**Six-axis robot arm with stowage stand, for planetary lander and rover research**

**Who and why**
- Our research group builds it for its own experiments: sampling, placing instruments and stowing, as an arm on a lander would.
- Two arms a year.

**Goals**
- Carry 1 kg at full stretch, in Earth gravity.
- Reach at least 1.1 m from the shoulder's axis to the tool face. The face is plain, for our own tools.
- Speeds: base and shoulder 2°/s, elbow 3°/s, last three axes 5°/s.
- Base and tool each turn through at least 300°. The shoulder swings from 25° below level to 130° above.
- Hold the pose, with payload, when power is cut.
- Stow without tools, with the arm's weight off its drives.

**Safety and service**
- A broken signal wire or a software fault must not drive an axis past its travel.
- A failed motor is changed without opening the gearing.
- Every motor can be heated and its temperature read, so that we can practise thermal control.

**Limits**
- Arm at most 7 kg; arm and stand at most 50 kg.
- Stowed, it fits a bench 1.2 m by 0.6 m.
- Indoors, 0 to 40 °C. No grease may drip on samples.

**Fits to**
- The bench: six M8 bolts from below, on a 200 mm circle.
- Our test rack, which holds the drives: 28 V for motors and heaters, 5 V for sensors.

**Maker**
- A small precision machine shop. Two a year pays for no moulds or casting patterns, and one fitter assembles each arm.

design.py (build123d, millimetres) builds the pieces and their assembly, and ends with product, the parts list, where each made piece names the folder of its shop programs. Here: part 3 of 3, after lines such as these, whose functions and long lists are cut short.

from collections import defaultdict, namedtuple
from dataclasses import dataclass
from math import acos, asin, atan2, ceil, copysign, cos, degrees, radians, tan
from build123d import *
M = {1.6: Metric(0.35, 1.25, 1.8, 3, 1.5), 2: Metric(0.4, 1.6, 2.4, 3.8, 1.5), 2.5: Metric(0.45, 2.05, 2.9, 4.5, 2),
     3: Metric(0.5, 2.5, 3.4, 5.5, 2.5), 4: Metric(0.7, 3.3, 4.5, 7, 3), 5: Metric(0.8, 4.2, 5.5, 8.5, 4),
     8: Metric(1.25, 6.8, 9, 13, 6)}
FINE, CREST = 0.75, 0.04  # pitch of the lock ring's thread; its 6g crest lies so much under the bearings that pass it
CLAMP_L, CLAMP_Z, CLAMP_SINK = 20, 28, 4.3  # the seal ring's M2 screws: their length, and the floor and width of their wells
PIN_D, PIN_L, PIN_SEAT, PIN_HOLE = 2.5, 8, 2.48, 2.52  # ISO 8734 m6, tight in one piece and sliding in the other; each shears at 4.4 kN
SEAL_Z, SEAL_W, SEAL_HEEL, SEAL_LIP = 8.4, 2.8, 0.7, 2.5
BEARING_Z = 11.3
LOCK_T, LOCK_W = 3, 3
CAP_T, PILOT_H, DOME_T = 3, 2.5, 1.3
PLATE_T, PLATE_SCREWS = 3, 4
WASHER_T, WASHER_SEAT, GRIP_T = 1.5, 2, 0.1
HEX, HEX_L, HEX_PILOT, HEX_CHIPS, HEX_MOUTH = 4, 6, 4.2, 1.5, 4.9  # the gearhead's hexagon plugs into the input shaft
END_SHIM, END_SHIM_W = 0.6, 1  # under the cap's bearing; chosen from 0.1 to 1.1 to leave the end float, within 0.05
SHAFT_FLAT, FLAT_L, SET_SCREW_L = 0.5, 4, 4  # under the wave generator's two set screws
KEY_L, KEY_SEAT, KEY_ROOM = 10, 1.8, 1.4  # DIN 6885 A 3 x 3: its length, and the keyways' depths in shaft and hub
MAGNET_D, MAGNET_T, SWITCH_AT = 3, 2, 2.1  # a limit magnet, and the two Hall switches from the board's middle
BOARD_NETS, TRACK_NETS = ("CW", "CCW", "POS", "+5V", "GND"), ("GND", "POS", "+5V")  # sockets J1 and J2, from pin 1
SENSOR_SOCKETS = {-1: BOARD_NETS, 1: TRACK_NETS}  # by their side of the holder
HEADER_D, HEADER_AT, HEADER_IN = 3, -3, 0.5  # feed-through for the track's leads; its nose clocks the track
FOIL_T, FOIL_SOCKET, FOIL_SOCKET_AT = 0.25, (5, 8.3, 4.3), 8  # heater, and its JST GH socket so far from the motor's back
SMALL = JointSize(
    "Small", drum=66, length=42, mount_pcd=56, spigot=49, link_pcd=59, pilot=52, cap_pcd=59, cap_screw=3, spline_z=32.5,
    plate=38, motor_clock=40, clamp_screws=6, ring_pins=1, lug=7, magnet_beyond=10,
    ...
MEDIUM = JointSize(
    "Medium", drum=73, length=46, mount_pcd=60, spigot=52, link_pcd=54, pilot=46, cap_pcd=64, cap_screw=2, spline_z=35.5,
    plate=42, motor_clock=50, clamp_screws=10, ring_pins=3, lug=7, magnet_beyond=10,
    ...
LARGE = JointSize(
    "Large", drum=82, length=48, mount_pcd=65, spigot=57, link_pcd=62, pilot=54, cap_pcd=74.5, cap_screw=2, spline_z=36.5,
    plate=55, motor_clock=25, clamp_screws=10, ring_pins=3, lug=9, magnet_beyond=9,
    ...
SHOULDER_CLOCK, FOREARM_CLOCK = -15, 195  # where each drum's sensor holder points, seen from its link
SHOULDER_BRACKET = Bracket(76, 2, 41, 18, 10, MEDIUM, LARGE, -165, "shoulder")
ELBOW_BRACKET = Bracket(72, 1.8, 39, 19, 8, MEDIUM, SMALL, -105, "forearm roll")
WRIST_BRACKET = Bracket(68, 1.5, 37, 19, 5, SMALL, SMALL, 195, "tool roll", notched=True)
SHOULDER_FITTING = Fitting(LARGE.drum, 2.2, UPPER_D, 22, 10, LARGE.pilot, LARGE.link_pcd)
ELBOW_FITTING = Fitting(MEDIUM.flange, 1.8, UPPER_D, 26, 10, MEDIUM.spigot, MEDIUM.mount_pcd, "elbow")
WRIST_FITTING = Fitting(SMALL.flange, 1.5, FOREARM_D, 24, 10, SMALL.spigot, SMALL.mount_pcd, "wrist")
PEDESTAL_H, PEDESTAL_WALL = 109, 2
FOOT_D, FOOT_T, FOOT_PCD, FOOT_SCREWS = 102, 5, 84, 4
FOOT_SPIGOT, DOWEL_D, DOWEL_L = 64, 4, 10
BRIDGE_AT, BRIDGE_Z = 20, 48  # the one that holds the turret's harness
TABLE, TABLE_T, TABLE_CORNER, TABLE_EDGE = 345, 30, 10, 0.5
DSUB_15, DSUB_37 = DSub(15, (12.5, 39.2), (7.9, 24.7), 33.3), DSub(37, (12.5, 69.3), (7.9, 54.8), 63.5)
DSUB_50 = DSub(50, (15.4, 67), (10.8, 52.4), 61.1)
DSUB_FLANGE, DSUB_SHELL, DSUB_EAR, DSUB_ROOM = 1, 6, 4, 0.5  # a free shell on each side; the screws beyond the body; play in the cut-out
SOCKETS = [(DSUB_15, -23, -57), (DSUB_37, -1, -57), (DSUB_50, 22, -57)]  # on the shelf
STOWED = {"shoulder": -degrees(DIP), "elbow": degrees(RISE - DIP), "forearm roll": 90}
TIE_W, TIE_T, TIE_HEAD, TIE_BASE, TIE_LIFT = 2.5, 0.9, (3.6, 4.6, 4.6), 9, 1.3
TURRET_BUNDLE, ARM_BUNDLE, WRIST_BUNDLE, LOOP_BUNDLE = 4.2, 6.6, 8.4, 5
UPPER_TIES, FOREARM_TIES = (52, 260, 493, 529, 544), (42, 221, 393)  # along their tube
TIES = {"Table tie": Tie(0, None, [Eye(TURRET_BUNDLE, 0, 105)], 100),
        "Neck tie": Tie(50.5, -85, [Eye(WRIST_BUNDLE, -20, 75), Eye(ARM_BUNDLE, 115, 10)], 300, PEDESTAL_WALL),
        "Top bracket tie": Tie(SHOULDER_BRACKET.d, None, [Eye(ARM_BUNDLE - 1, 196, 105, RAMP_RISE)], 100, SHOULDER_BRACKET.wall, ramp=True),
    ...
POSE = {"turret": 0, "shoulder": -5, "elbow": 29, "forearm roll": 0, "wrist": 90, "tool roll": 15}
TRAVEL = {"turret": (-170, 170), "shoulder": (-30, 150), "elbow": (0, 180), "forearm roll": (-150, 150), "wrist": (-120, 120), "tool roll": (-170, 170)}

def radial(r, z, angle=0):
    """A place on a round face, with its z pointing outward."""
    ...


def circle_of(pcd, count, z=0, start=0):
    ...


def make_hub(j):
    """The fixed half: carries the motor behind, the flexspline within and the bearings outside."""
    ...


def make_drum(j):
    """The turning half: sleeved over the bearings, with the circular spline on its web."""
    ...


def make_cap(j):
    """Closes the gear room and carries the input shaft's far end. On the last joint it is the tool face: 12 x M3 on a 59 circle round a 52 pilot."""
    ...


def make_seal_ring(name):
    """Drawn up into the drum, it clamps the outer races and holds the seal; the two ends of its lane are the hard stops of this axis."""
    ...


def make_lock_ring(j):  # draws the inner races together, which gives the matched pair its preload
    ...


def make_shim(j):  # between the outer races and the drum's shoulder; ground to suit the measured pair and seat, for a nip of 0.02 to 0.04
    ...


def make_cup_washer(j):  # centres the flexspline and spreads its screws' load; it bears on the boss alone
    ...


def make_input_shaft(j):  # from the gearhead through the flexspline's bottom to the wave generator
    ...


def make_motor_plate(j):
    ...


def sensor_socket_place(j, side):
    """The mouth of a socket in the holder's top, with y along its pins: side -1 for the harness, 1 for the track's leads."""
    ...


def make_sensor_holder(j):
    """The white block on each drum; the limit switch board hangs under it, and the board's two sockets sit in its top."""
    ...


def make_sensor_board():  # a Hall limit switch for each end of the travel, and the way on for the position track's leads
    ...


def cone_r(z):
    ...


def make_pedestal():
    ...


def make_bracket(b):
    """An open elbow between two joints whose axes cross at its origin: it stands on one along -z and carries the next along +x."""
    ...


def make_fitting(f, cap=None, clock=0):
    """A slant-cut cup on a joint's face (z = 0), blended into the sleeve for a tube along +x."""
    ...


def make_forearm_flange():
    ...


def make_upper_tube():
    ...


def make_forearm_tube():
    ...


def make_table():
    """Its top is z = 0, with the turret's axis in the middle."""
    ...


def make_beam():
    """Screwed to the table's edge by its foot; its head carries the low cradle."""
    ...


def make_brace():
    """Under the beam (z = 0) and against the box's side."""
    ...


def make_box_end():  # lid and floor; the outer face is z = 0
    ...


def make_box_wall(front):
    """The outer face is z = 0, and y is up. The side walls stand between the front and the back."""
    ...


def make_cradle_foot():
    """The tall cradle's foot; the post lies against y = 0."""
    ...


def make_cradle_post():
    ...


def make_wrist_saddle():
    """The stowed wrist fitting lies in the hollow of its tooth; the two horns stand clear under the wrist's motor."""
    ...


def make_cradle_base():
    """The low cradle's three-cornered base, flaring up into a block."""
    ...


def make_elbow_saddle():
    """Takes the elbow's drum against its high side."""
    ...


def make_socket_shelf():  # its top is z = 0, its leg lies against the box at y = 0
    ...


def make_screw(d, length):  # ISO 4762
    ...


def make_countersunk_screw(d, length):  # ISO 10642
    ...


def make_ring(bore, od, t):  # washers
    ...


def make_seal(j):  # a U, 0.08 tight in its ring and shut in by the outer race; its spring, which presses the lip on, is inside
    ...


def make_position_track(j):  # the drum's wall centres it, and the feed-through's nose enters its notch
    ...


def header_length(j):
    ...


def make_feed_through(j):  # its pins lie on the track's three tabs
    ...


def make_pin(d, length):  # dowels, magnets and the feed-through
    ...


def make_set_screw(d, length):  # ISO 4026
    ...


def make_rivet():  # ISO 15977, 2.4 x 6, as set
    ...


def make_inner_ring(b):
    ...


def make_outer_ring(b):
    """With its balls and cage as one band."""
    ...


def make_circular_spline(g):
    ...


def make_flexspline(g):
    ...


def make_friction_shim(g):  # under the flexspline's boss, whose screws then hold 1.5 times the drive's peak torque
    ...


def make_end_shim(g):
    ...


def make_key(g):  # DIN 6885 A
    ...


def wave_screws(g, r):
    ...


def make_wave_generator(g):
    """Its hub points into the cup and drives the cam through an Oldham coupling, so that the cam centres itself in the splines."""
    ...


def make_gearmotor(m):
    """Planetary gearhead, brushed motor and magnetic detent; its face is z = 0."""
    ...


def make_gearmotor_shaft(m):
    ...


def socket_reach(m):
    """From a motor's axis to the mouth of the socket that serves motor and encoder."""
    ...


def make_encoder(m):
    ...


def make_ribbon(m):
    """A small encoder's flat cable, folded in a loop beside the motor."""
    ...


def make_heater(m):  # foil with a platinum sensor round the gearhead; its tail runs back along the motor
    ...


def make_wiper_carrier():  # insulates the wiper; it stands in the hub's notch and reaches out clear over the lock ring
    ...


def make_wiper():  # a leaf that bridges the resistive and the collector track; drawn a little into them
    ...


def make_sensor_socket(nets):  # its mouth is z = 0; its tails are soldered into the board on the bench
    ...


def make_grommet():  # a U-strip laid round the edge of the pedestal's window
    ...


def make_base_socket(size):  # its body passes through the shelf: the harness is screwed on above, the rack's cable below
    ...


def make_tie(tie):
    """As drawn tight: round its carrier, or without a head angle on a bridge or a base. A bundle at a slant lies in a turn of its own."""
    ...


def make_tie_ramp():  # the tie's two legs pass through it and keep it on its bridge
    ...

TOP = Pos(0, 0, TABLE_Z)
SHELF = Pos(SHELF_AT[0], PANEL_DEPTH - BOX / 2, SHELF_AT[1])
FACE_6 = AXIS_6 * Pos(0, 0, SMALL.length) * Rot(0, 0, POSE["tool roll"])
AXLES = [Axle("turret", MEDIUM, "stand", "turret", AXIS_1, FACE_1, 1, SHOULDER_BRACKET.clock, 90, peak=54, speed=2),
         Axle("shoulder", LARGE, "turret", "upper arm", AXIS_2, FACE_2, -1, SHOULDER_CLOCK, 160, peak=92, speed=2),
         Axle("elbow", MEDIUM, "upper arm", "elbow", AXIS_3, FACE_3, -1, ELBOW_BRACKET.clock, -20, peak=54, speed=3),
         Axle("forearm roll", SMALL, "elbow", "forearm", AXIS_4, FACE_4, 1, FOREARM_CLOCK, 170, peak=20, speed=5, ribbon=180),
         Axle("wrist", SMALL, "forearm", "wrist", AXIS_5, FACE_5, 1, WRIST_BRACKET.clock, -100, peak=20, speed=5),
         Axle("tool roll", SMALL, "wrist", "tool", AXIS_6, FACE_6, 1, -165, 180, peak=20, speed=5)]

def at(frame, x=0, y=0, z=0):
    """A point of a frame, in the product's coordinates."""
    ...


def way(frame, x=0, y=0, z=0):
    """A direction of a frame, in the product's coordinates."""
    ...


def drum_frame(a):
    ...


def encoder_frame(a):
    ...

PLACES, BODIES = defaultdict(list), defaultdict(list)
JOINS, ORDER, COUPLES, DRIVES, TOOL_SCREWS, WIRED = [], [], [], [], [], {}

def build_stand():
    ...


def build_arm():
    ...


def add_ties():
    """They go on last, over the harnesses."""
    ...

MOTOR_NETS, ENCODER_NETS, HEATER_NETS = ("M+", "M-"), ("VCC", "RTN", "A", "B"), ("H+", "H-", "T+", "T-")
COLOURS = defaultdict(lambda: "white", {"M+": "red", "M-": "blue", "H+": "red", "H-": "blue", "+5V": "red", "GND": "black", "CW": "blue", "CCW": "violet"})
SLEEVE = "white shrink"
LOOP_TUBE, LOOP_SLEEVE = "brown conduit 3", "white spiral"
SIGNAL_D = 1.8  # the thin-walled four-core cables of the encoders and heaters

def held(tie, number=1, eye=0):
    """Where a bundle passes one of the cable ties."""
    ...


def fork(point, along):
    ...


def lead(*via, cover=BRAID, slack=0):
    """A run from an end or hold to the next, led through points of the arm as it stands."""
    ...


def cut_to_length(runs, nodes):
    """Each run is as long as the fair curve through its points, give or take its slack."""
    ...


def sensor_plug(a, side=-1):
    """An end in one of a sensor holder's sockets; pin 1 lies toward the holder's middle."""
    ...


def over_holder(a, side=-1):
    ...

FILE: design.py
def harness(name, socket, motors, sensors, holds, runs):
    """From a base socket to the motors and sensor boards of the axes with these numbers."""
    size, x, y = SOCKETS[socket]
    ends = {"base": {"on": f"Base socket {size.pins}-1", "by": f"D-sub {size.pins}", "at": at(SHELF, x, y, DSUB_FLANGE + DSUB_SHELL), "out": [0, 0, 1], "row": [0, 1, 0]}}
    wires, cables, base_pins = [], [], iter(range(1, size.pins + 1))

    def cores(end, nets, first=1):
        return [(f"{net}_{end[-1]}", str(next(base_pins)), str(pin), COLOURS[net]) for pin, net in enumerate(nets, first)]

    def wire(end, nets, amps, kind):
        wires.extend([net, f"base.{here}", f"{end}.{there}", f"{kind} {colour}", amps] for net, here, there, colour in cores(end, nets))

    def cable(end, nets, amps, first=1):  # its screen ends on the base plug's hood, and isn't drawn
        cables.append({"kind": f"{len(nets)}x0.08 screened PTFE robot cable", "d": SIGNAL_D, "from": "base", "to": end,
                       "cores": [[*core, amps] for core in cores(end, nets, first)]})

    for n in motors:
        a = AXLES[n - 1]
        m, frame, parts = a.size.motor, encoder_frame(a), WIRED[a.name]
        sideways = {"out": way(frame, x=1), "row": way(frame, y=1)}
        ends[f"motor {n}"] = {"on": parts["encoder"], "by": "JST PH 6", "at": at(frame, socket_reach(m), 0, -m.encoder / 2), **sideways}
        ends[f"heater {n}"] = {"on": parts["heater"], "by": "JST GH 4", "at": at(frame, m.d / 2 + 0.05 + FOIL_SOCKET[0], 0, m.detent + FOIL_SOCKET_AT), **sideways}
        wire(f"motor {n}", MOTOR_NETS, m.amps, "AWG24 PTFE")
        cable(f"motor {n}", ENCODER_NETS, 0.04, first=3)
        cable(f"heater {n}", HEATER_NETS, 0.11)
    for n in sensors:
        a = AXLES[n - 1]
        ends[f"sensors {n}"] = sensor_plug(a)
        wire(f"sensors {n}", BOARD_NETS, 0.01, "AWG26 PTFE")
    return {"name": name, "after": TOOL_SCREWS[0], "ends": ends, "holds": holds, "runs": cut_to_length(runs, ends | holds), "wires": wires, "cables": cables}


def track_leads(a):
    """A drum's feed-through comes with them; they plug into its sensor holder."""
    j, frame = a.size, drum_frame(a)
    header = frame * radial(j.drum / 2 + 0.5, j.header_z, HEADER_AT)
    ends = {"track": {"on": WIRED[a.name]["header"], "by": "lead", "at": at(header), "out": way(header, z=1), "row": way(header, y=1), "pitch": 0.9},
            "board": sensor_plug(a, 1)}
    bow = [at(frame * Pos(j.board_x + 1.5, 0, j.header_z + 2)), at(frame * sensor_socket_place(j, 1), y=-4, z=9)]
    return {"name": a.name.capitalize() + " track leads", "after": f"@{a.name} joint", "ends": ends,
            "runs": cut_to_length([lead("track", *bow, "board", cover=None, slack=2)], ends),
            "wires": [[net, f"track.{pin}", f"board.{pin}", "AWG30 PTFE " + COLOURS[net], 0.001] for pin, net in enumerate(TRACK_NETS, 1)]}


def earth_lead():
    ends = {"lug": {"on": "Earth screw-1", "by": "ring M4", "at": at(TOP, y=-FOOT_PCD / 2, z=FOOT_T), "out": [1, 0, 0], "row": [0, 0, 1]},
            "bench": {"by": "open", "at": [170, -155, 5], "out": [0, 0, 1]}}
    holds = {"edge": {"by": "tape", "on": "Table-1", "at": at(TOP, TABLE / 2 + 1.5, -148, -TABLE_T / 2), "along": [0, -0.5, -1]}}
    runs = [lead("lug", (45, -41, 336), (90, -40, 334), (140, -56, 335), (166, -105, 338), "edge", cover=None), lead("edge", (174, -157, 250), "bench", cover=None)]
    return {"name": "Earth lead", "ends": ends, "holds": holds, "runs": cut_to_length(runs, ends | holds), "wires": [["PE", "lug.1", "bench.1", "1.5 mm2 green-yellow"]]}


def harnesses():
    turret, shoulder, elbow, roll, wrist, tool = AXLES

    def upper_ties(lane):
        return {f"upper {k}": held("Upper tie", k, lane) for k in range(1, len(UPPER_TIES) + 1)}

    def along_upper_tube():
        return [lead(f"upper {k}", f"upper {k + 1}", slack=-0.5) for k in range(1, len(UPPER_TIES))]

    def bare(*via, slack=4):
        return lead(*via, cover=None, slack=slack)

    bridge = TOP * radial(cone_r(BRIDGE_Z) + TURRET_BUNDLE / 2 + 0.2, BRIDGE_Z, BRIDGE_AT)
    return [
        # tied to the table's edge and to the pedestal, and in through the window at its back
        harness("Turret", 0, [1], [], {
            "table": held("Table tie"), "bridge": {"tie": "Pedestal-1", "at": at(bridge), "along": way(bridge, y=1)}, "window": fork([14, 46, 371], [-1, 0, 0])}, [
            lead("base", (62, -203, 180), (76, -192, 230), (86, -180, 280), "table"),
            lead("table", (72, -172, 337), (57, -130, 351), (46, -75, 364), (37, -25, 376), "bridge"),
            lead("bridge", (26, 28, 376), (24, 41, 373), "window"),
            bare("window", (2, 36, 364), "motor 1"), bare("window", (1, 34, 379), "heater 1")]),
        # up the left front of the turret, over the shoulder, along the upper tube, and in a wide loop beyond the elbow
        harness("Arm", 1, [2, 4], [2, 3], {
            "neck": held("Neck tie", eye=1), "shoulder": fork([-35, -12, 545], [0.45, 0.55, 0.7]), "bracket": held("Top bracket tie"), **upper_ties(0),
            "elbow": fork([692, -2, 431], [-1, 0, 0.2]), "roll motor": held("Motor tie"), "top sleeve": fork([-2, -2, 561], [0.85, 0.45, 0.2])}, [
            lead("base", (83, -204, 180), (86, -200, 220), (87, -195, 259), (79, -193, 302), (68, -181, 344), (61, -130, 362),
                 (55, -75, 374), (47, -20, 389), (38, 17, 402), (14, 33, 412), "neck"),
            lead("neck", (-36, 8, 418), (-45, -24, 415), (-48, -54, 444), (-46, -62, 488), (-42, -42, 530), "shoulder", slack=20),
            lead("shoulder", "top sleeve", slack=1), lead("top sleeve", "bracket", cover=SLEEVE, slack=3),
            bare("shoulder", (-26, -22, 565), (-20, -55, 574), "motor 2"), bare("shoulder", (-24, -18, 560), (-12, -36, 556), "heater 2"),
            lead("bracket", (18, 60, 572), (44, 97, 555), (70, 107, 540), "upper 1", slack=40), *along_upper_tube(),
            lead("upper 1", (105, 102, 537), (104, 92, 531), (80, 88, 526), (52, 80, 538), over_holder(shoulder), "sensors 2"),
            lead("upper 5", (618, 104, 505), (650, 100, 515), (693, 95, 515), (768, 80, 482), (796, 60, 459), (796, 28, 437), (743, 5, 431), "elbow"),
            lead("elbow", "roll motor", cover=SLEEVE),
            lead("elbow", (684, 10, 434), (696, 28, 462), over_holder(elbow), "sensors 3"),
            bare("roll motor", (645, -14, 453), (656, -31, 452), "motor 4"), bare("roll motor", (643, -10, 458), (649, -20, 463), "heater 4", slack=14)]),
        # in a coil before the turret, beside the other to the elbow, under it, along the back of the forearm and over the wrist
        harness("Wrist", 2, [3, 5, 6], [1, 4, 5, 6], {
            "neck": held("Neck tie"), "bracket": held("Side bracket tie"), **upper_ties(1), "elbow": held("Elbow tie"), "roll drum": held("Roll drum tie"),
            **{f"forearm {k}": held("Forearm tie", k) for k in (1, 2, 3)},
            "wrist drum": held("Wrist drum tie"), "loop": held("Wrist drum tie", eye=1), "tool drum": held("Tool drum tie"),
            "roll sleeve": fork([572, -24, 555], [-0.7, 0.4, 0.6]), "loop sleeve": fork([234, 14, 703], [0.9, -0.4, 0])}, [
            lead("base", (105, -203, 180), (101, -195, 220), (94, -190, 259), (87, -187, 302), (79, -177, 340), (68, -130, 355), (61, -80, 383), (38, -30, 396), "neck"),
            lead("neck", (48, -17, 435), (70, -26, 427), (86, -45, 403), (80, -66, 376), (51, -88, 372), (18, -68, 375),
                 (-37, -48, 408), (-58, -35, 431), (-68, -20, 458), (-69, -3, 494), (-53, 12, 530), "bracket"),
            lead("bracket", (-48, 14, 530), (-61, -2, 492), (-58, -22, 476), (-38, -36, 481), (-10, -42, 481), over_holder(turret), "sensors 1"),
            lead("bracket", (-12, 54, 576), (18, 94, 572), (52, 116, 549), "upper 1", slack=28), *along_upper_tube(),
            lead("upper 5", (606, 116, 496), (630, 115, 510), (660, 110, 514), (683, 102, 498), "elbow", slack=4),
            bare("upper 5", (602, 124, 497), (610, 152, 491), "motor 3"), bare("upper 5", (603, 123, 498), (622, 138, 487), "heater 3"),
            lead("elbow", (706, 66, 440), (700, 34, 412), (688, 0, 404), (686, -32, 416), (690, -50, 447), (677, -50, 492), (648, -42, 520), "roll drum", slack=46),
            lead("roll drum", "roll sleeve", cover=SLEEVE), lead("roll sleeve", (560, -10, 570), (580, -1, 565), over_holder(roll), "sensors 4"),
            lead("roll drum", "forearm 1", slack=2), lead("forearm 1", (528, 11, 567), (490, 17, 570), "forearm 2", slack=0.5),
            lead("forearm 2", (320, 18, 601), (245, 15, 614), "forearm 3"),
            bare("forearm 3", (160, 8, 651), (135, -20, 648), (114, -29, 660), "motor 5"), bare("forearm 3", (162, 4, 651), (136, -22, 666), "heater 5", slack=14),
            lead("forearm 3", (158, 26, 648), (126, 28, 668), (110, 15, 708), (124, 8, 738), "wrist drum"),
            lead("wrist drum", (174, 37, 742), over_holder(wrist), "sensors 5"),
            bare("wrist drum", (185, 42, 762), (212, 34, 798), "motor 6"), bare("wrist drum", (183, 40, 762), (207, 20, 795), "heater 6", slack=10),
            lead("wrist drum", (176, 39, 738), "loop"),
            lead("loop", (210, 25, 708), "loop sleeve", cover=LOOP_SLEEVE),
            lead("loop sleeve", (277, -5, 721), (306, -20, 768), (309, -42, 824), (280, -68, 864), (240, -84, 845), "tool drum", cover=LOOP_TUBE, slack=-36),
            lead("tool drum", over_holder(tool), "sensors 6", cover=None, slack=3)]),
        earth_lead(), *map(track_leads, AXLES)]

# ================================================================ the list of pieces
GOLD = "#c9b577 chromated aluminium"  # yellow conversion coat: it conducts, so the screwed faces bond the arm to its earth lead
WIPER = "precious metal leaf wiper contact on an insulating carrier"
ALLOY, PLATE, STAINLESS, ACETAL = "aluminium 7075-T6", "aluminium 6061-T6", "stainless steel 303", "acetal (POM)"


def made(names, material, finish, **more):
    return {name: {"folder": name.lower().replace(" ", "_"), "material": material, "finish": finish, **more} for name in names}


def bought(name, material, finish, grams, **more):
    return {"bought": name, "material": material, "finish": finish, "grams": grams, **more}


def thread(d, pitch, place, depth, male=False):
    return {"male": male, "d": d, "pitch": pitch, "from": at(place), "to": at(place, z=-depth)}


def joint_pieces(j):
    g, m = j.gear, j.motor
    gear = f"strain wave reducer, cup component set {g.size}, {g.ratio} to 1, with Oldham hub, rated {g.rated} N m, repeated peak {g.peak} N m"
    if j is not SMALL:
        gear += ", high-torque series"
    motor = (f"planetary gear motor {m.d} mm, brushed, 24 V {m.watts} W, {m.ratio} to 1, {HEX} mm hexagon shaft, "
             f"with magnetic detent brake ({m.holds} mNm at the rotor) and encoder")
    pieces = {
        "gearmotor": bought(motor, "steel", "bright steel" if j is LARGE else "blackened steel", m.grams,
                            threads=[thread(m.screw, M[m.screw].pitch, p, m.screw_l - PLATE_T + 1) for p in circle_of(m.pcd, m.screws)]),
        "gearmotor shaft": bought(motor, "steel", "bright steel", m.shaft - 2),
        "encoder": bought(motor, "plastic", "black plastic", m.encoder - 3),
        "heater": bought(f"polyimide foil heater 28 V 3 W with Pt1000 sensor and JST GH socket, for a {m.d} mm motor", "polyimide", "#b8681c plastic", 1),
        "circular spline": bought(gear, "cast iron", "grey steel", g.grams[0]),
        "flexspline": bought(gear, "alloy steel", "bright steel", g.grams[1]),
        "friction shim": bought(f"diamond-coated friction shim {g.bore} x {g.boss} x {GRIP_T}", "spring steel", "grey steel", round(g.boss ** 2 / 2400, 1)),
        "wave generator": bought(gear, "bearing steel", "bright steel", g.grams[2],
                                 threads=[thread(3, M[3].pitch, p, (g.hub - g.shaft) / 2) for p in wave_screws(g, g.hub / 2)]),
        "end shim": bought(f"precision shim ring {g.shaft} x {g.shaft + 2 * END_SHIM_W} x {END_SHIM}, from a set in steps of 0.05", "stainless steel", "bright steel", 0.1),
        "seal": bought(f"spring-energised PTFE shaft seal {j.land} x {j.room} x {SEAL_W}", "PTFE", "dark grey plastic", 2),
        "position track": bought(f"conductive plastic potentiometer track 10k, ring {j.room - 0.1:g} mm, 350 degrees", "FR4", "black plastic", 1),
        "feed-through": bought(f"sealed three-pin feed-through {HEADER_D} x {header_length(j):g}, with leads", "plastic", "white plastic", 0.2)}
    if j is SMALL:
        pieces["ribbon"] = bought(motor, "PVC", "#c9c9cc plastic", 0.8)
    for part, b, kind in (("bearing", j.bearing, "thin section bearing {} x {} x {}, angular 30 degrees, 440C, pair matched back to back"),
                          ("input bearing", j.input_bearing, "sealed ball bearing {} x {} x {}, 440C"),
                          ("cap bearing", j.cap_bearing, "ball bearing {} x {} x {}, 440C")):
        for ring, share in (("inner", 0.4), ("outer", 0.6)):
            pieces[f"{part} {ring} ring"] = bought(kind.format(*b), "stainless steel", "bright steel", round(share * b.grams, 1))
    size = j.name + " "
    return {
        **{size + name: piece for name, piece in pieces.items()},
        **made([size + "hub"], ALLOY, GOLD, threads=[thread(j.bearing.bore, FINE, Pos(0, 0, j.hub_top - 0.5), LOCK_T, male=True)]),
        **made([size + "lock ring"], STAINLESS, "stainless steel", threads=[thread(j.bearing.bore, FINE, Pos(0, 0, LOCK_T), LOCK_T)]),
        **made([size + "drum"], ALLOY, "#c4b898 chromated aluminium"),
        **made([a.name.capitalize() + " seal ring" for a in AXLES if a.size is j], ALLOY, "#3a352c anodised aluminium"),
        **made([size + "cap", size + "motor plate"], ALLOY, GOLD),
        **made([size + "cup washer", size + "input shaft"], STAINLESS, "stainless steel"),
        **made([size + "shim"], "stainless steel 430", "stainless steel"),
        **made([size + "sensor holder"], ACETAL, "white plastic")}


def tie_piece(tie):
    plastic = "ETFE" if tie.d else "PA66"  # the one on the stand is nylon, as self-adhesive bases are sold
    name = f"cable tie {TIE_W} x {tie.length}, natural {plastic}"
    if tie.head is None:
        name += ", 80 N" if tie.wall else ", on an adhesive base"
    elif tie.wall:
        name = f"cable lacing tape {TIE_W} x {tie.length}, natural ETFE, knotted"
    return bought(name, plastic, "#e9e2cf plastic", round(tie.length / 300, 1), flexible=True)


def all_pieces():
    return {
        **made(["Table", "Beam", "Brace"], PLATE, "aluminium"),
        **made(["Box end", "Box front", "Box side"], PLATE, "#a8955c chromated aluminium"),
        **made(["Cradle foot", "Cradle base", "Upper tube", "Forearm tube"], PLATE, GOLD),
        **made(["Wrist saddle", "Elbow saddle"], ACETAL, "white plastic"),
        **made(["Tie ramp"], "PA12", "white plastic"),
        **made(["Socket shelf"], "aluminium 5052-H32", "aluminium"),
        **made(["Pedestal", "Shoulder bracket", "Elbow bracket", "Wrist bracket", "Shoulder fitting", "Elbow fitting", "Wrist fitting", "Forearm flange"], ALLOY, GOLD),
        **made(["Cradle post"], ALLOY, GOLD),
        **made(["Sensor board"], "FR4", "white plastic"),
        **joint_pieces(LARGE), **joint_pieces(MEDIUM), **joint_pieces(SMALL),
        **{f"Base socket {size.pins}": bought(f"D-sub {size.pins} bulkhead feed-through socket, 3 A, with 4-40 jack posts on both sides", "steel", "zinc steel", grams)
           for size, grams in ((DSUB_15, 16), (DSUB_37, 30), (DSUB_50, 36))},
        **{f"Sensor socket {len(nets)}": bought(f"PicoBlade {len(nets)}-way socket with tinned wire tails", "PA6", "white plastic", 0.3) for nets in SENSOR_SOCKETS.values()},
        "Wiper carrier": bought(WIPER, "PEEK", "#b9a98a plastic", 0.02),
        "Wiper": bought(WIPER, "phosphor bronze", "brass", 0.014, flexible=True),
        "Grommet": bought(f"edge grommet strip for a {PEDESTAL_WALL} mm wall, cut to length", "silicone", "black rubber", 0.7),
        "Rivet": bought("blind rivet 2.4 x 6, dome, aluminium, grip 2 to 4", "aluminium AlMg3.5", "aluminium", 0.2, set=True),
        **{name: tie_piece(tie) for name, tie in TIES.items()},
        "Limit magnet": {"bought": f"MAGNET {MAGNET_D}x{MAGNET_T}"},
        "Key": bought(f"parallel key DIN6885 A 3 x 3 x {KEY_L}, steel C45", "steel C45", "bright steel", 0.7),
        "Dowel": {"bought": f"ISO2338 {DOWEL_D}x{DOWEL_L}"},
        "Washer": {"bought": "ISO7089 M5", "finish": "stainless steel"},
        "Set screw": {"bought": f"ISO4026 M3x{SET_SCREW_L}"},
        "Clocking pin": bought(f"hardened dowel pin {PIN_D} m6 x {PIN_L}, steel, ISO 8734", "hardened steel, 60 HRC", "ground steel", 0.3),
        # screws and lock rings go in with locking compound
        # class 12.9 in the greased gear room: M3 at 1.8 N m, M2 at 0.5; stainless elsewhere: M3 at 1.4 N m; each under three quarters of its yield
        # in soft threads the M3 take less: 0.6 N m in the socket shelf, 0.2 in the acetal saddle
        "Flexspline screw": {"bought": "ISO4762 M3x12 12.9", "finish": "blackened steel"},
        "Seal ring screw": {"bought": f"ISO4762 M2x{CLAMP_L} 12.9", "finish": "blackened steel"},
        "Earth screw": {"bought": "ISO4762 M4x5 A4-70", "finish": "stainless steel"},
        "Countersunk screw": {"bought": "ISO10642 M5x16 A4-70", "finish": "stainless steel"},
        **{name: {"bought": name.replace("Screw", "ISO4762") + (" A4-100" if "M3x" in name else " A4-70"), "finish": "stainless steel"}
           for name in PLACES if name.startswith("Screw")}}


def hinges(a):
    """A joint's own hinge, and that of its input shaft."""
    axis = {"type": "hinge", "on": a.on, "at": at(a.base, z=BEARING_Z + a.size.bearing.width), "axis": way(a.base, z=a.sense)}
    return [{"name": a.name, "moves": a.moves, "range": [end - POSE[a.name] for end in TRAVEL[a.name]], **axis},
            {"name": a.name + " rotor", "moves": a.name + " rotor", **axis}]


def copies(name, piece):
    return [place * piece for place in PLACES[name]]


if __name__ == "__main__":
    build_stand()
    build_arm()
    add_ties()
    assembly = Compound(children=[
        *copies("Box end", make_box_end()),  # Box end
        *copies("Box front", make_box_wall(front=True)),  # Box front
        *copies("Box side", make_box_wall(front=False)),  # Box side
        *copies("Table", make_table()),  # Table
        *copies("Beam", make_beam()),  # Beam
        *copies("Brace", make_brace()),  # Brace
        *copies("Cradle foot", make_cradle_foot()),  # Cradle foot
        *copies("Cradle post", make_cradle_post()),  # Cradle post
        *copies("Wrist saddle", make_wrist_saddle()),  # Wrist saddle
        *copies("Cradle base", make_cradle_base()),  # Cradle base
        *copies("Elbow saddle", make_elbow_saddle()),  # Elbow saddle
        *copies("Socket shelf", make_socket_shelf()),  # Socket shelf
        *copies("Base socket 15", make_base_socket(DSUB_15)),  # Base socket 15
        *copies("Base socket 37", make_base_socket(DSUB_37)),  # Base socket 37
        *copies("Base socket 50", make_base_socket(DSUB_50)),  # Base socket 50
        *copies("Pedestal", make_pedestal()),  # Pedestal
        *copies("Grommet", make_grommet()),  # Grommet
        *copies("Shoulder bracket", make_bracket(SHOULDER_BRACKET)),  # Shoulder bracket
        *copies("Shoulder fitting", make_fitting(SHOULDER_FITTING, LARGE, SHOULDER_CLOCK)),  # Shoulder fitting
        *copies("Upper tube", make_upper_tube()),  # Upper tube
        *copies("Elbow fitting", make_fitting(ELBOW_FITTING)),  # Elbow fitting
        *copies("Elbow bracket", make_bracket(ELBOW_BRACKET)),  # Elbow bracket
        *copies("Forearm flange", make_forearm_flange()),  # Forearm flange
        *copies("Forearm tube", make_forearm_tube()),  # Forearm tube
        *copies("Wrist fitting", make_fitting(WRIST_FITTING)),  # Wrist fitting
        *copies("Wrist bracket", make_bracket(WRIST_BRACKET)),  # Wrist bracket
        *copies("Large hub", make_hub(LARGE)),  # Large hub
        *copies("Large drum", make_drum(LARGE)),  # Large drum
        *copies("Large cap", make_cap(LARGE)),  # Large cap
        *copies("Shoulder seal ring", make_seal_ring("shoulder")),  # Shoulder seal ring
        *copies("Large lock ring", make_lock_ring(LARGE)),  # Large lock ring
        *copies("Large shim", make_shim(LARGE)),  # Large shim
        *copies("Large cup washer", make_cup_washer(LARGE)),  # Large cup washer
        *copies("Large input shaft", make_input_shaft(LARGE)),  # Large input shaft
        *copies("Large motor plate", make_motor_plate(LARGE)),  # Large motor plate
        *copies("Large sensor holder", make_sensor_holder(LARGE)),  # Large sensor holder
        *copies("Large gearmotor", make_gearmotor(LARGE.motor)),  # Large gearmotor
        *copies("Large gearmotor shaft", make_gearmotor_shaft(LARGE.motor)),  # Large gearmotor shaft
        *copies("Large encoder", make_encoder(LARGE.motor)),  # Large encoder
        *copies("Large heater", make_heater(LARGE.motor)),  # Large heater
        *copies("Large circular spline", make_circular_spline(LARGE.gear)),  # Large circular spline
        *copies("Large flexspline", make_flexspline(LARGE.gear)),  # Large flexspline
        *copies("Large friction shim", make_friction_shim(LARGE.gear)),  # Large friction shim
        *copies("Large wave generator", make_wave_generator(LARGE.gear)),  # Large wave generator
        *copies("Large end shim", make_end_shim(LARGE.gear)),  # Large end shim
        *copies("Large bearing inner ring", make_inner_ring(LARGE.bearing)),  # Large bearing inner ring
        *copies("Large bearing outer ring", make_outer_ring(LARGE.bearing)),  # Large bearing outer ring
        *copies("Large input bearing inner ring", make_inner_ring(LARGE.input_bearing)),  # Large input bearing inner ring
        *copies("Large input bearing outer ring", make_outer_ring(LARGE.input_bearing)),  # Large input bearing outer ring
        *copies("Large cap bearing inner ring", make_inner_ring(LARGE.cap_bearing)),  # Large cap bearing inner ring
        *copies("Large cap bearing outer ring", make_outer_ring(LARGE.cap_bearing)),  # Large cap bearing outer ring
        *copies("Large seal", make_seal(LARGE)),  # Large seal
        *copies("Large position track", make_position_track(LARGE)),  # Large position track
        *copies("Large feed-through", make_feed_through(LARGE)),  # Large feed-through
        *copies("Medium hub", make_hub(MEDIUM)),  # Medium hub
        *copies("Medium drum", make_drum(MEDIUM)),  # Medium drum
        *copies("Medium cap", make_cap(MEDIUM)),  # Medium cap
        *copies("Turret seal ring", make_seal_ring("turret")),  # Turret seal ring
        *copies("Elbow seal ring", make_seal_ring("elbow")),  # Elbow seal ring
        *copies("Medium lock ring", make_lock_ring(MEDIUM)),  # Medium lock ring
        *copies("Medium shim", make_shim(MEDIUM)),  # Medium shim
        *copies("Medium cup washer", make_cup_washer(MEDIUM)),  # Medium cup washer
        *copies("Medium input shaft", make_input_shaft(MEDIUM)),  # Medium input shaft
        *copies("Medium motor plate", make_motor_plate(MEDIUM)),  # Medium motor plate
        *copies("Medium sensor holder", make_sensor_holder(MEDIUM)),  # Medium sensor holder
        *copies("Medium gearmotor", make_gearmotor(MEDIUM.motor)),  # Medium gearmotor
        *copies("Medium gearmotor shaft", make_gearmotor_shaft(MEDIUM.motor)),  # Medium gearmotor shaft
        *copies("Medium encoder", make_encoder(MEDIUM.motor)),  # Medium encoder
        *copies("Medium heater", make_heater(MEDIUM.motor)),  # Medium heater
        *copies("Medium circular spline", make_circular_spline(MEDIUM.gear)),  # Medium circular spline
        *copies("Medium flexspline", make_flexspline(MEDIUM.gear)),  # Medium flexspline
        *copies("Medium friction shim", make_friction_shim(MEDIUM.gear)),  # Medium friction shim
        *copies("Medium wave generator", make_wave_generator(MEDIUM.gear)),  # Medium wave generator
        *copies("Medium end shim", make_end_shim(MEDIUM.gear)),  # Medium end shim
        *copies("Medium bearing inner ring", make_inner_ring(MEDIUM.bearing)),  # Medium bearing inner ring
        *copies("Medium bearing outer ring", make_outer_ring(MEDIUM.bearing)),  # Medium bearing outer ring
        *copies("Medium input bearing inner ring", make_inner_ring(MEDIUM.input_bearing)),  # Medium input bearing inner ring
        *copies("Medium input bearing outer ring", make_outer_ring(MEDIUM.input_bearing)),  # Medium input bearing outer ring
        *copies("Medium cap bearing inner ring", make_inner_ring(MEDIUM.cap_bearing)),  # Medium cap bearing inner ring
        *copies("Medium cap bearing outer ring", make_outer_ring(MEDIUM.cap_bearing)),  # Medium cap bearing outer ring
        *copies("Medium seal", make_seal(MEDIUM)),  # Medium seal
        *copies("Medium position track", make_position_track(MEDIUM)),  # Medium position track
        *copies("Medium feed-through", make_feed_through(MEDIUM)),  # Medium feed-through
        *copies("Small hub", make_hub(SMALL)),  # Small hub
        *copies("Small drum", make_drum(SMALL)),  # Small drum
        *copies("Small cap", make_cap(SMALL)),  # Small cap
        *copies("Forearm roll seal ring", make_seal_ring("forearm roll")),  # Forearm roll seal ring
        *copies("Wrist seal ring", make_seal_ring("wrist")),  # Wrist seal ring
        *copies("Tool roll seal ring", make_seal_ring("tool roll")),  # Tool roll seal ring
        *copies("Small lock ring", make_lock_ring(SMALL)),  # Small lock ring
        *copies("Small shim", make_shim(SMALL)),  # Small shim
        *copies("Small cup washer", make_cup_washer(SMALL)),  # Small cup washer
        *copies("Small input shaft", make_input_shaft(SMALL)),  # Small input shaft
        *copies("Small motor plate", make_motor_plate(SMALL)),  # Small motor plate
        *copies("Small sensor holder", make_sensor_holder(SMALL)),  # Small sensor holder
        *copies("Small gearmotor", make_gearmotor(SMALL.motor)),  # Small gearmotor
        *copies("Small gearmotor shaft", make_gearmotor_shaft(SMALL.motor)),  # Small gearmotor shaft
        *copies("Small encoder", make_encoder(SMALL.motor)),  # Small encoder
        *copies("Small ribbon", make_ribbon(SMALL.motor)),  # Small ribbon
        *copies("Small heater", make_heater(SMALL.motor)),  # Small heater
        *copies("Small circular spline", make_circular_spline(SMALL.gear)),  # Small circular spline
        *copies("Small flexspline", make_flexspline(SMALL.gear)),  # Small flexspline
        *copies("Small friction shim", make_friction_shim(SMALL.gear)),  # Small friction shim
        *copies("Small wave generator", make_wave_generator(SMALL.gear)),  # Small wave generator
        *copies("Small end shim", make_end_shim(SMALL.gear)),  # Small end shim
        *copies("Small bearing inner ring", make_inner_ring(SMALL.bearing)),  # Small bearing inner ring
        *copies("Small bearing outer ring", make_outer_ring(SMALL.bearing)),  # Small bearing outer ring
        *copies("Small input bearing inner ring", make_inner_ring(SMALL.input_bearing)),  # Small input bearing inner ring
        *copies("Small input bearing outer ring", make_outer_ring(SMALL.input_bearing)),  # Small input bearing outer ring
        *copies("Small cap bearing inner ring", make_inner_ring(SMALL.cap_bearing)),  # Small cap bearing inner ring
        *copies("Small cap bearing outer ring", make_outer_ring(SMALL.cap_bearing)),  # Small cap bearing outer ring
        *copies("Small seal", make_seal(SMALL)),  # Small seal
        *copies("Small position track", make_position_track(SMALL)),  # Small position track
        *copies("Small feed-through", make_feed_through(SMALL)),  # Small feed-through
        *copies("Sensor board", make_sensor_board()),  # Sensor board
        *copies("Sensor socket 5", make_sensor_socket(BOARD_NETS)),  # Sensor socket 5
        *copies("Sensor socket 3", make_sensor_socket(TRACK_NETS)),  # Sensor socket 3
        *copies("Tie ramp", make_tie_ramp()),  # Tie ramp
        *copies("Table tie", make_tie(TIES["Table tie"])),  # Table tie
        *copies("Neck tie", make_tie(TIES["Neck tie"])),  # Neck tie
        *copies("Top bracket tie", make_tie(TIES["Top bracket tie"])),  # Top bracket tie
        *copies("Side bracket tie", make_tie(TIES["Side bracket tie"])),  # Side bracket tie
        *copies("Upper tie", make_tie(TIES["Upper tie"])),  # Upper tie
        *copies("Elbow tie", make_tie(TIES["Elbow tie"])),  # Elbow tie
        *copies("Motor tie", make_tie(TIES["Motor tie"])),  # Motor tie
        *copies("Roll drum tie", make_tie(TIES["Roll drum tie"])),  # Roll drum tie
        *copies("Forearm tie", make_tie(TIES["Forearm tie"])),  # Forearm tie
        *copies("Wrist drum tie", make_tie(TIES["Wrist drum tie"])),  # Wrist drum tie
        *copies("Tool drum tie", make_tie(TIES["Tool drum tie"])),  # Tool drum tie
        *copies("Wiper carrier", make_wiper_carrier()),  # Wiper carrier
        *copies("Wiper", make_wiper()),  # Wiper
        *copies("Limit magnet", make_pin(MAGNET_D, MAGNET_T)),  # Limit magnet
        *copies("Key", make_key(LARGE.gear)),  # Key
        *copies("Dowel", make_pin(DOWEL_D, DOWEL_L)),  # Dowel
        *copies("Clocking pin", make_pin(PIN_D, PIN_L)),  # Clocking pin
        *copies("Rivet", make_rivet()),  # Rivet
        *copies("Washer", make_ring(5.3, 10, 1)),  # Washer
        *copies("Set screw", make_set_screw(3, SET_SCREW_L)),  # Set screw
        *copies("Flexspline screw", make_screw(3, 12)),  # Flexspline screw
        *copies("Seal ring screw", make_screw(2, CLAMP_L)),  # Seal ring screw
        *copies("Earth screw", make_screw(4, 5)),  # Earth screw
        *copies("Countersunk screw", make_countersunk_screw(5, 16)),  # Countersunk screw
        *copies("Screw M1.6x4", make_screw(1.6, 4)),  # Screw M1.6x4
        *copies("Screw M2x5", make_screw(2, 5)),  # Screw M2x5
        *copies("Screw M2x6", make_screw(2, 6)),  # Screw M2x6
        *copies("Screw M2.5x8", make_screw(2.5, 8)),  # Screw M2.5x8
        *copies("Screw M3x5", make_screw(3, 5)),  # Screw M3x5
        *copies("Screw M3x8", make_screw(3, 8)),  # Screw M3x8
        *copies("Screw M3x10", make_screw(3, 10)),  # Screw M3x10
        *copies("Screw M3x12", make_screw(3, 12)),  # Screw M3x12
        *copies("Screw M3x20", make_screw(3, 20)),  # Screw M3x20
        *copies("Screw M4x16", make_screw(4, 16)),  # Screw M4x16
        *copies("Screw M5x16", make_screw(5, 16)),  # Screw M5x16
        *copies("Screw M8x35", make_screw(8, 35)),  # Screw M8x35
        *copies("Screw M8x45", make_screw(8, 45)),  # Screw M8x45
    ])
    product = {
        "name": "Light six-axis planetary robot arm on its stowage stand",
        "yearly": 2,
        "pieces": all_pieces(),
        "bodies": dict(BODIES),
        "joins": JOINS,
        "tolerances": {"together": [[a.size.name + " drum", a.name.capitalize() + " seal ring"] for a in AXLES]},
        # each range is the joint's own; over the beam the controller ends the shoulder's travel at the low saddle
        "joints": [hinge for a in AXLES for hinge in hinges(a)],
        "couples": COUPLES,
        "drives": DRIVES,
        "tools": [{"on": "Small cap-3", "at": at(FACE_6, z=PILOT_H), "payload_kg": 1}],
        "harnesses": harnesses(),
        "order": ORDER,
        "show": [{"move": {"shoulder": 30, "elbow": 50, "wrist": -60}, "seconds": 1},
                 {"move": {"turret": -50, "shoulder": 0, "elbow": 125, "forearm roll": 90, "wrist": 21}, "seconds": 1.4},
                 {"move": {"shoulder": -22, "elbow": 136, "wrist": -12}, "seconds": 0.8},
                 {"move": {"tool roll": -175}, "seconds": 0.7},
                 {"move": {"shoulder": 25, "elbow": 100}, "seconds": 0.7},
                 {"move": {"turret": 20, "shoulder": 135, "elbow": -9, "wrist": -70, "tool roll": 0}, "seconds": 1.5},
                 {"move": {"turret": 0, "shoulder": 0, "elbow": 0, "wrist": 0}, "seconds": 1.4},
                 {"move": {name: round(angle - POSE[name], 2) for name, angle in STOWED.items()}, "seconds": 0.8}],
        "stands": False,
        "mounted": ["Box end-1"],  # the floor's six M8 holes take the bench's bolts
        "spec": {"grams": 42000,
                 "volts": 28, "loads": [{"joint": a.name, "newton_metres": a.size.gear.rated} for a in AXLES]},
    }
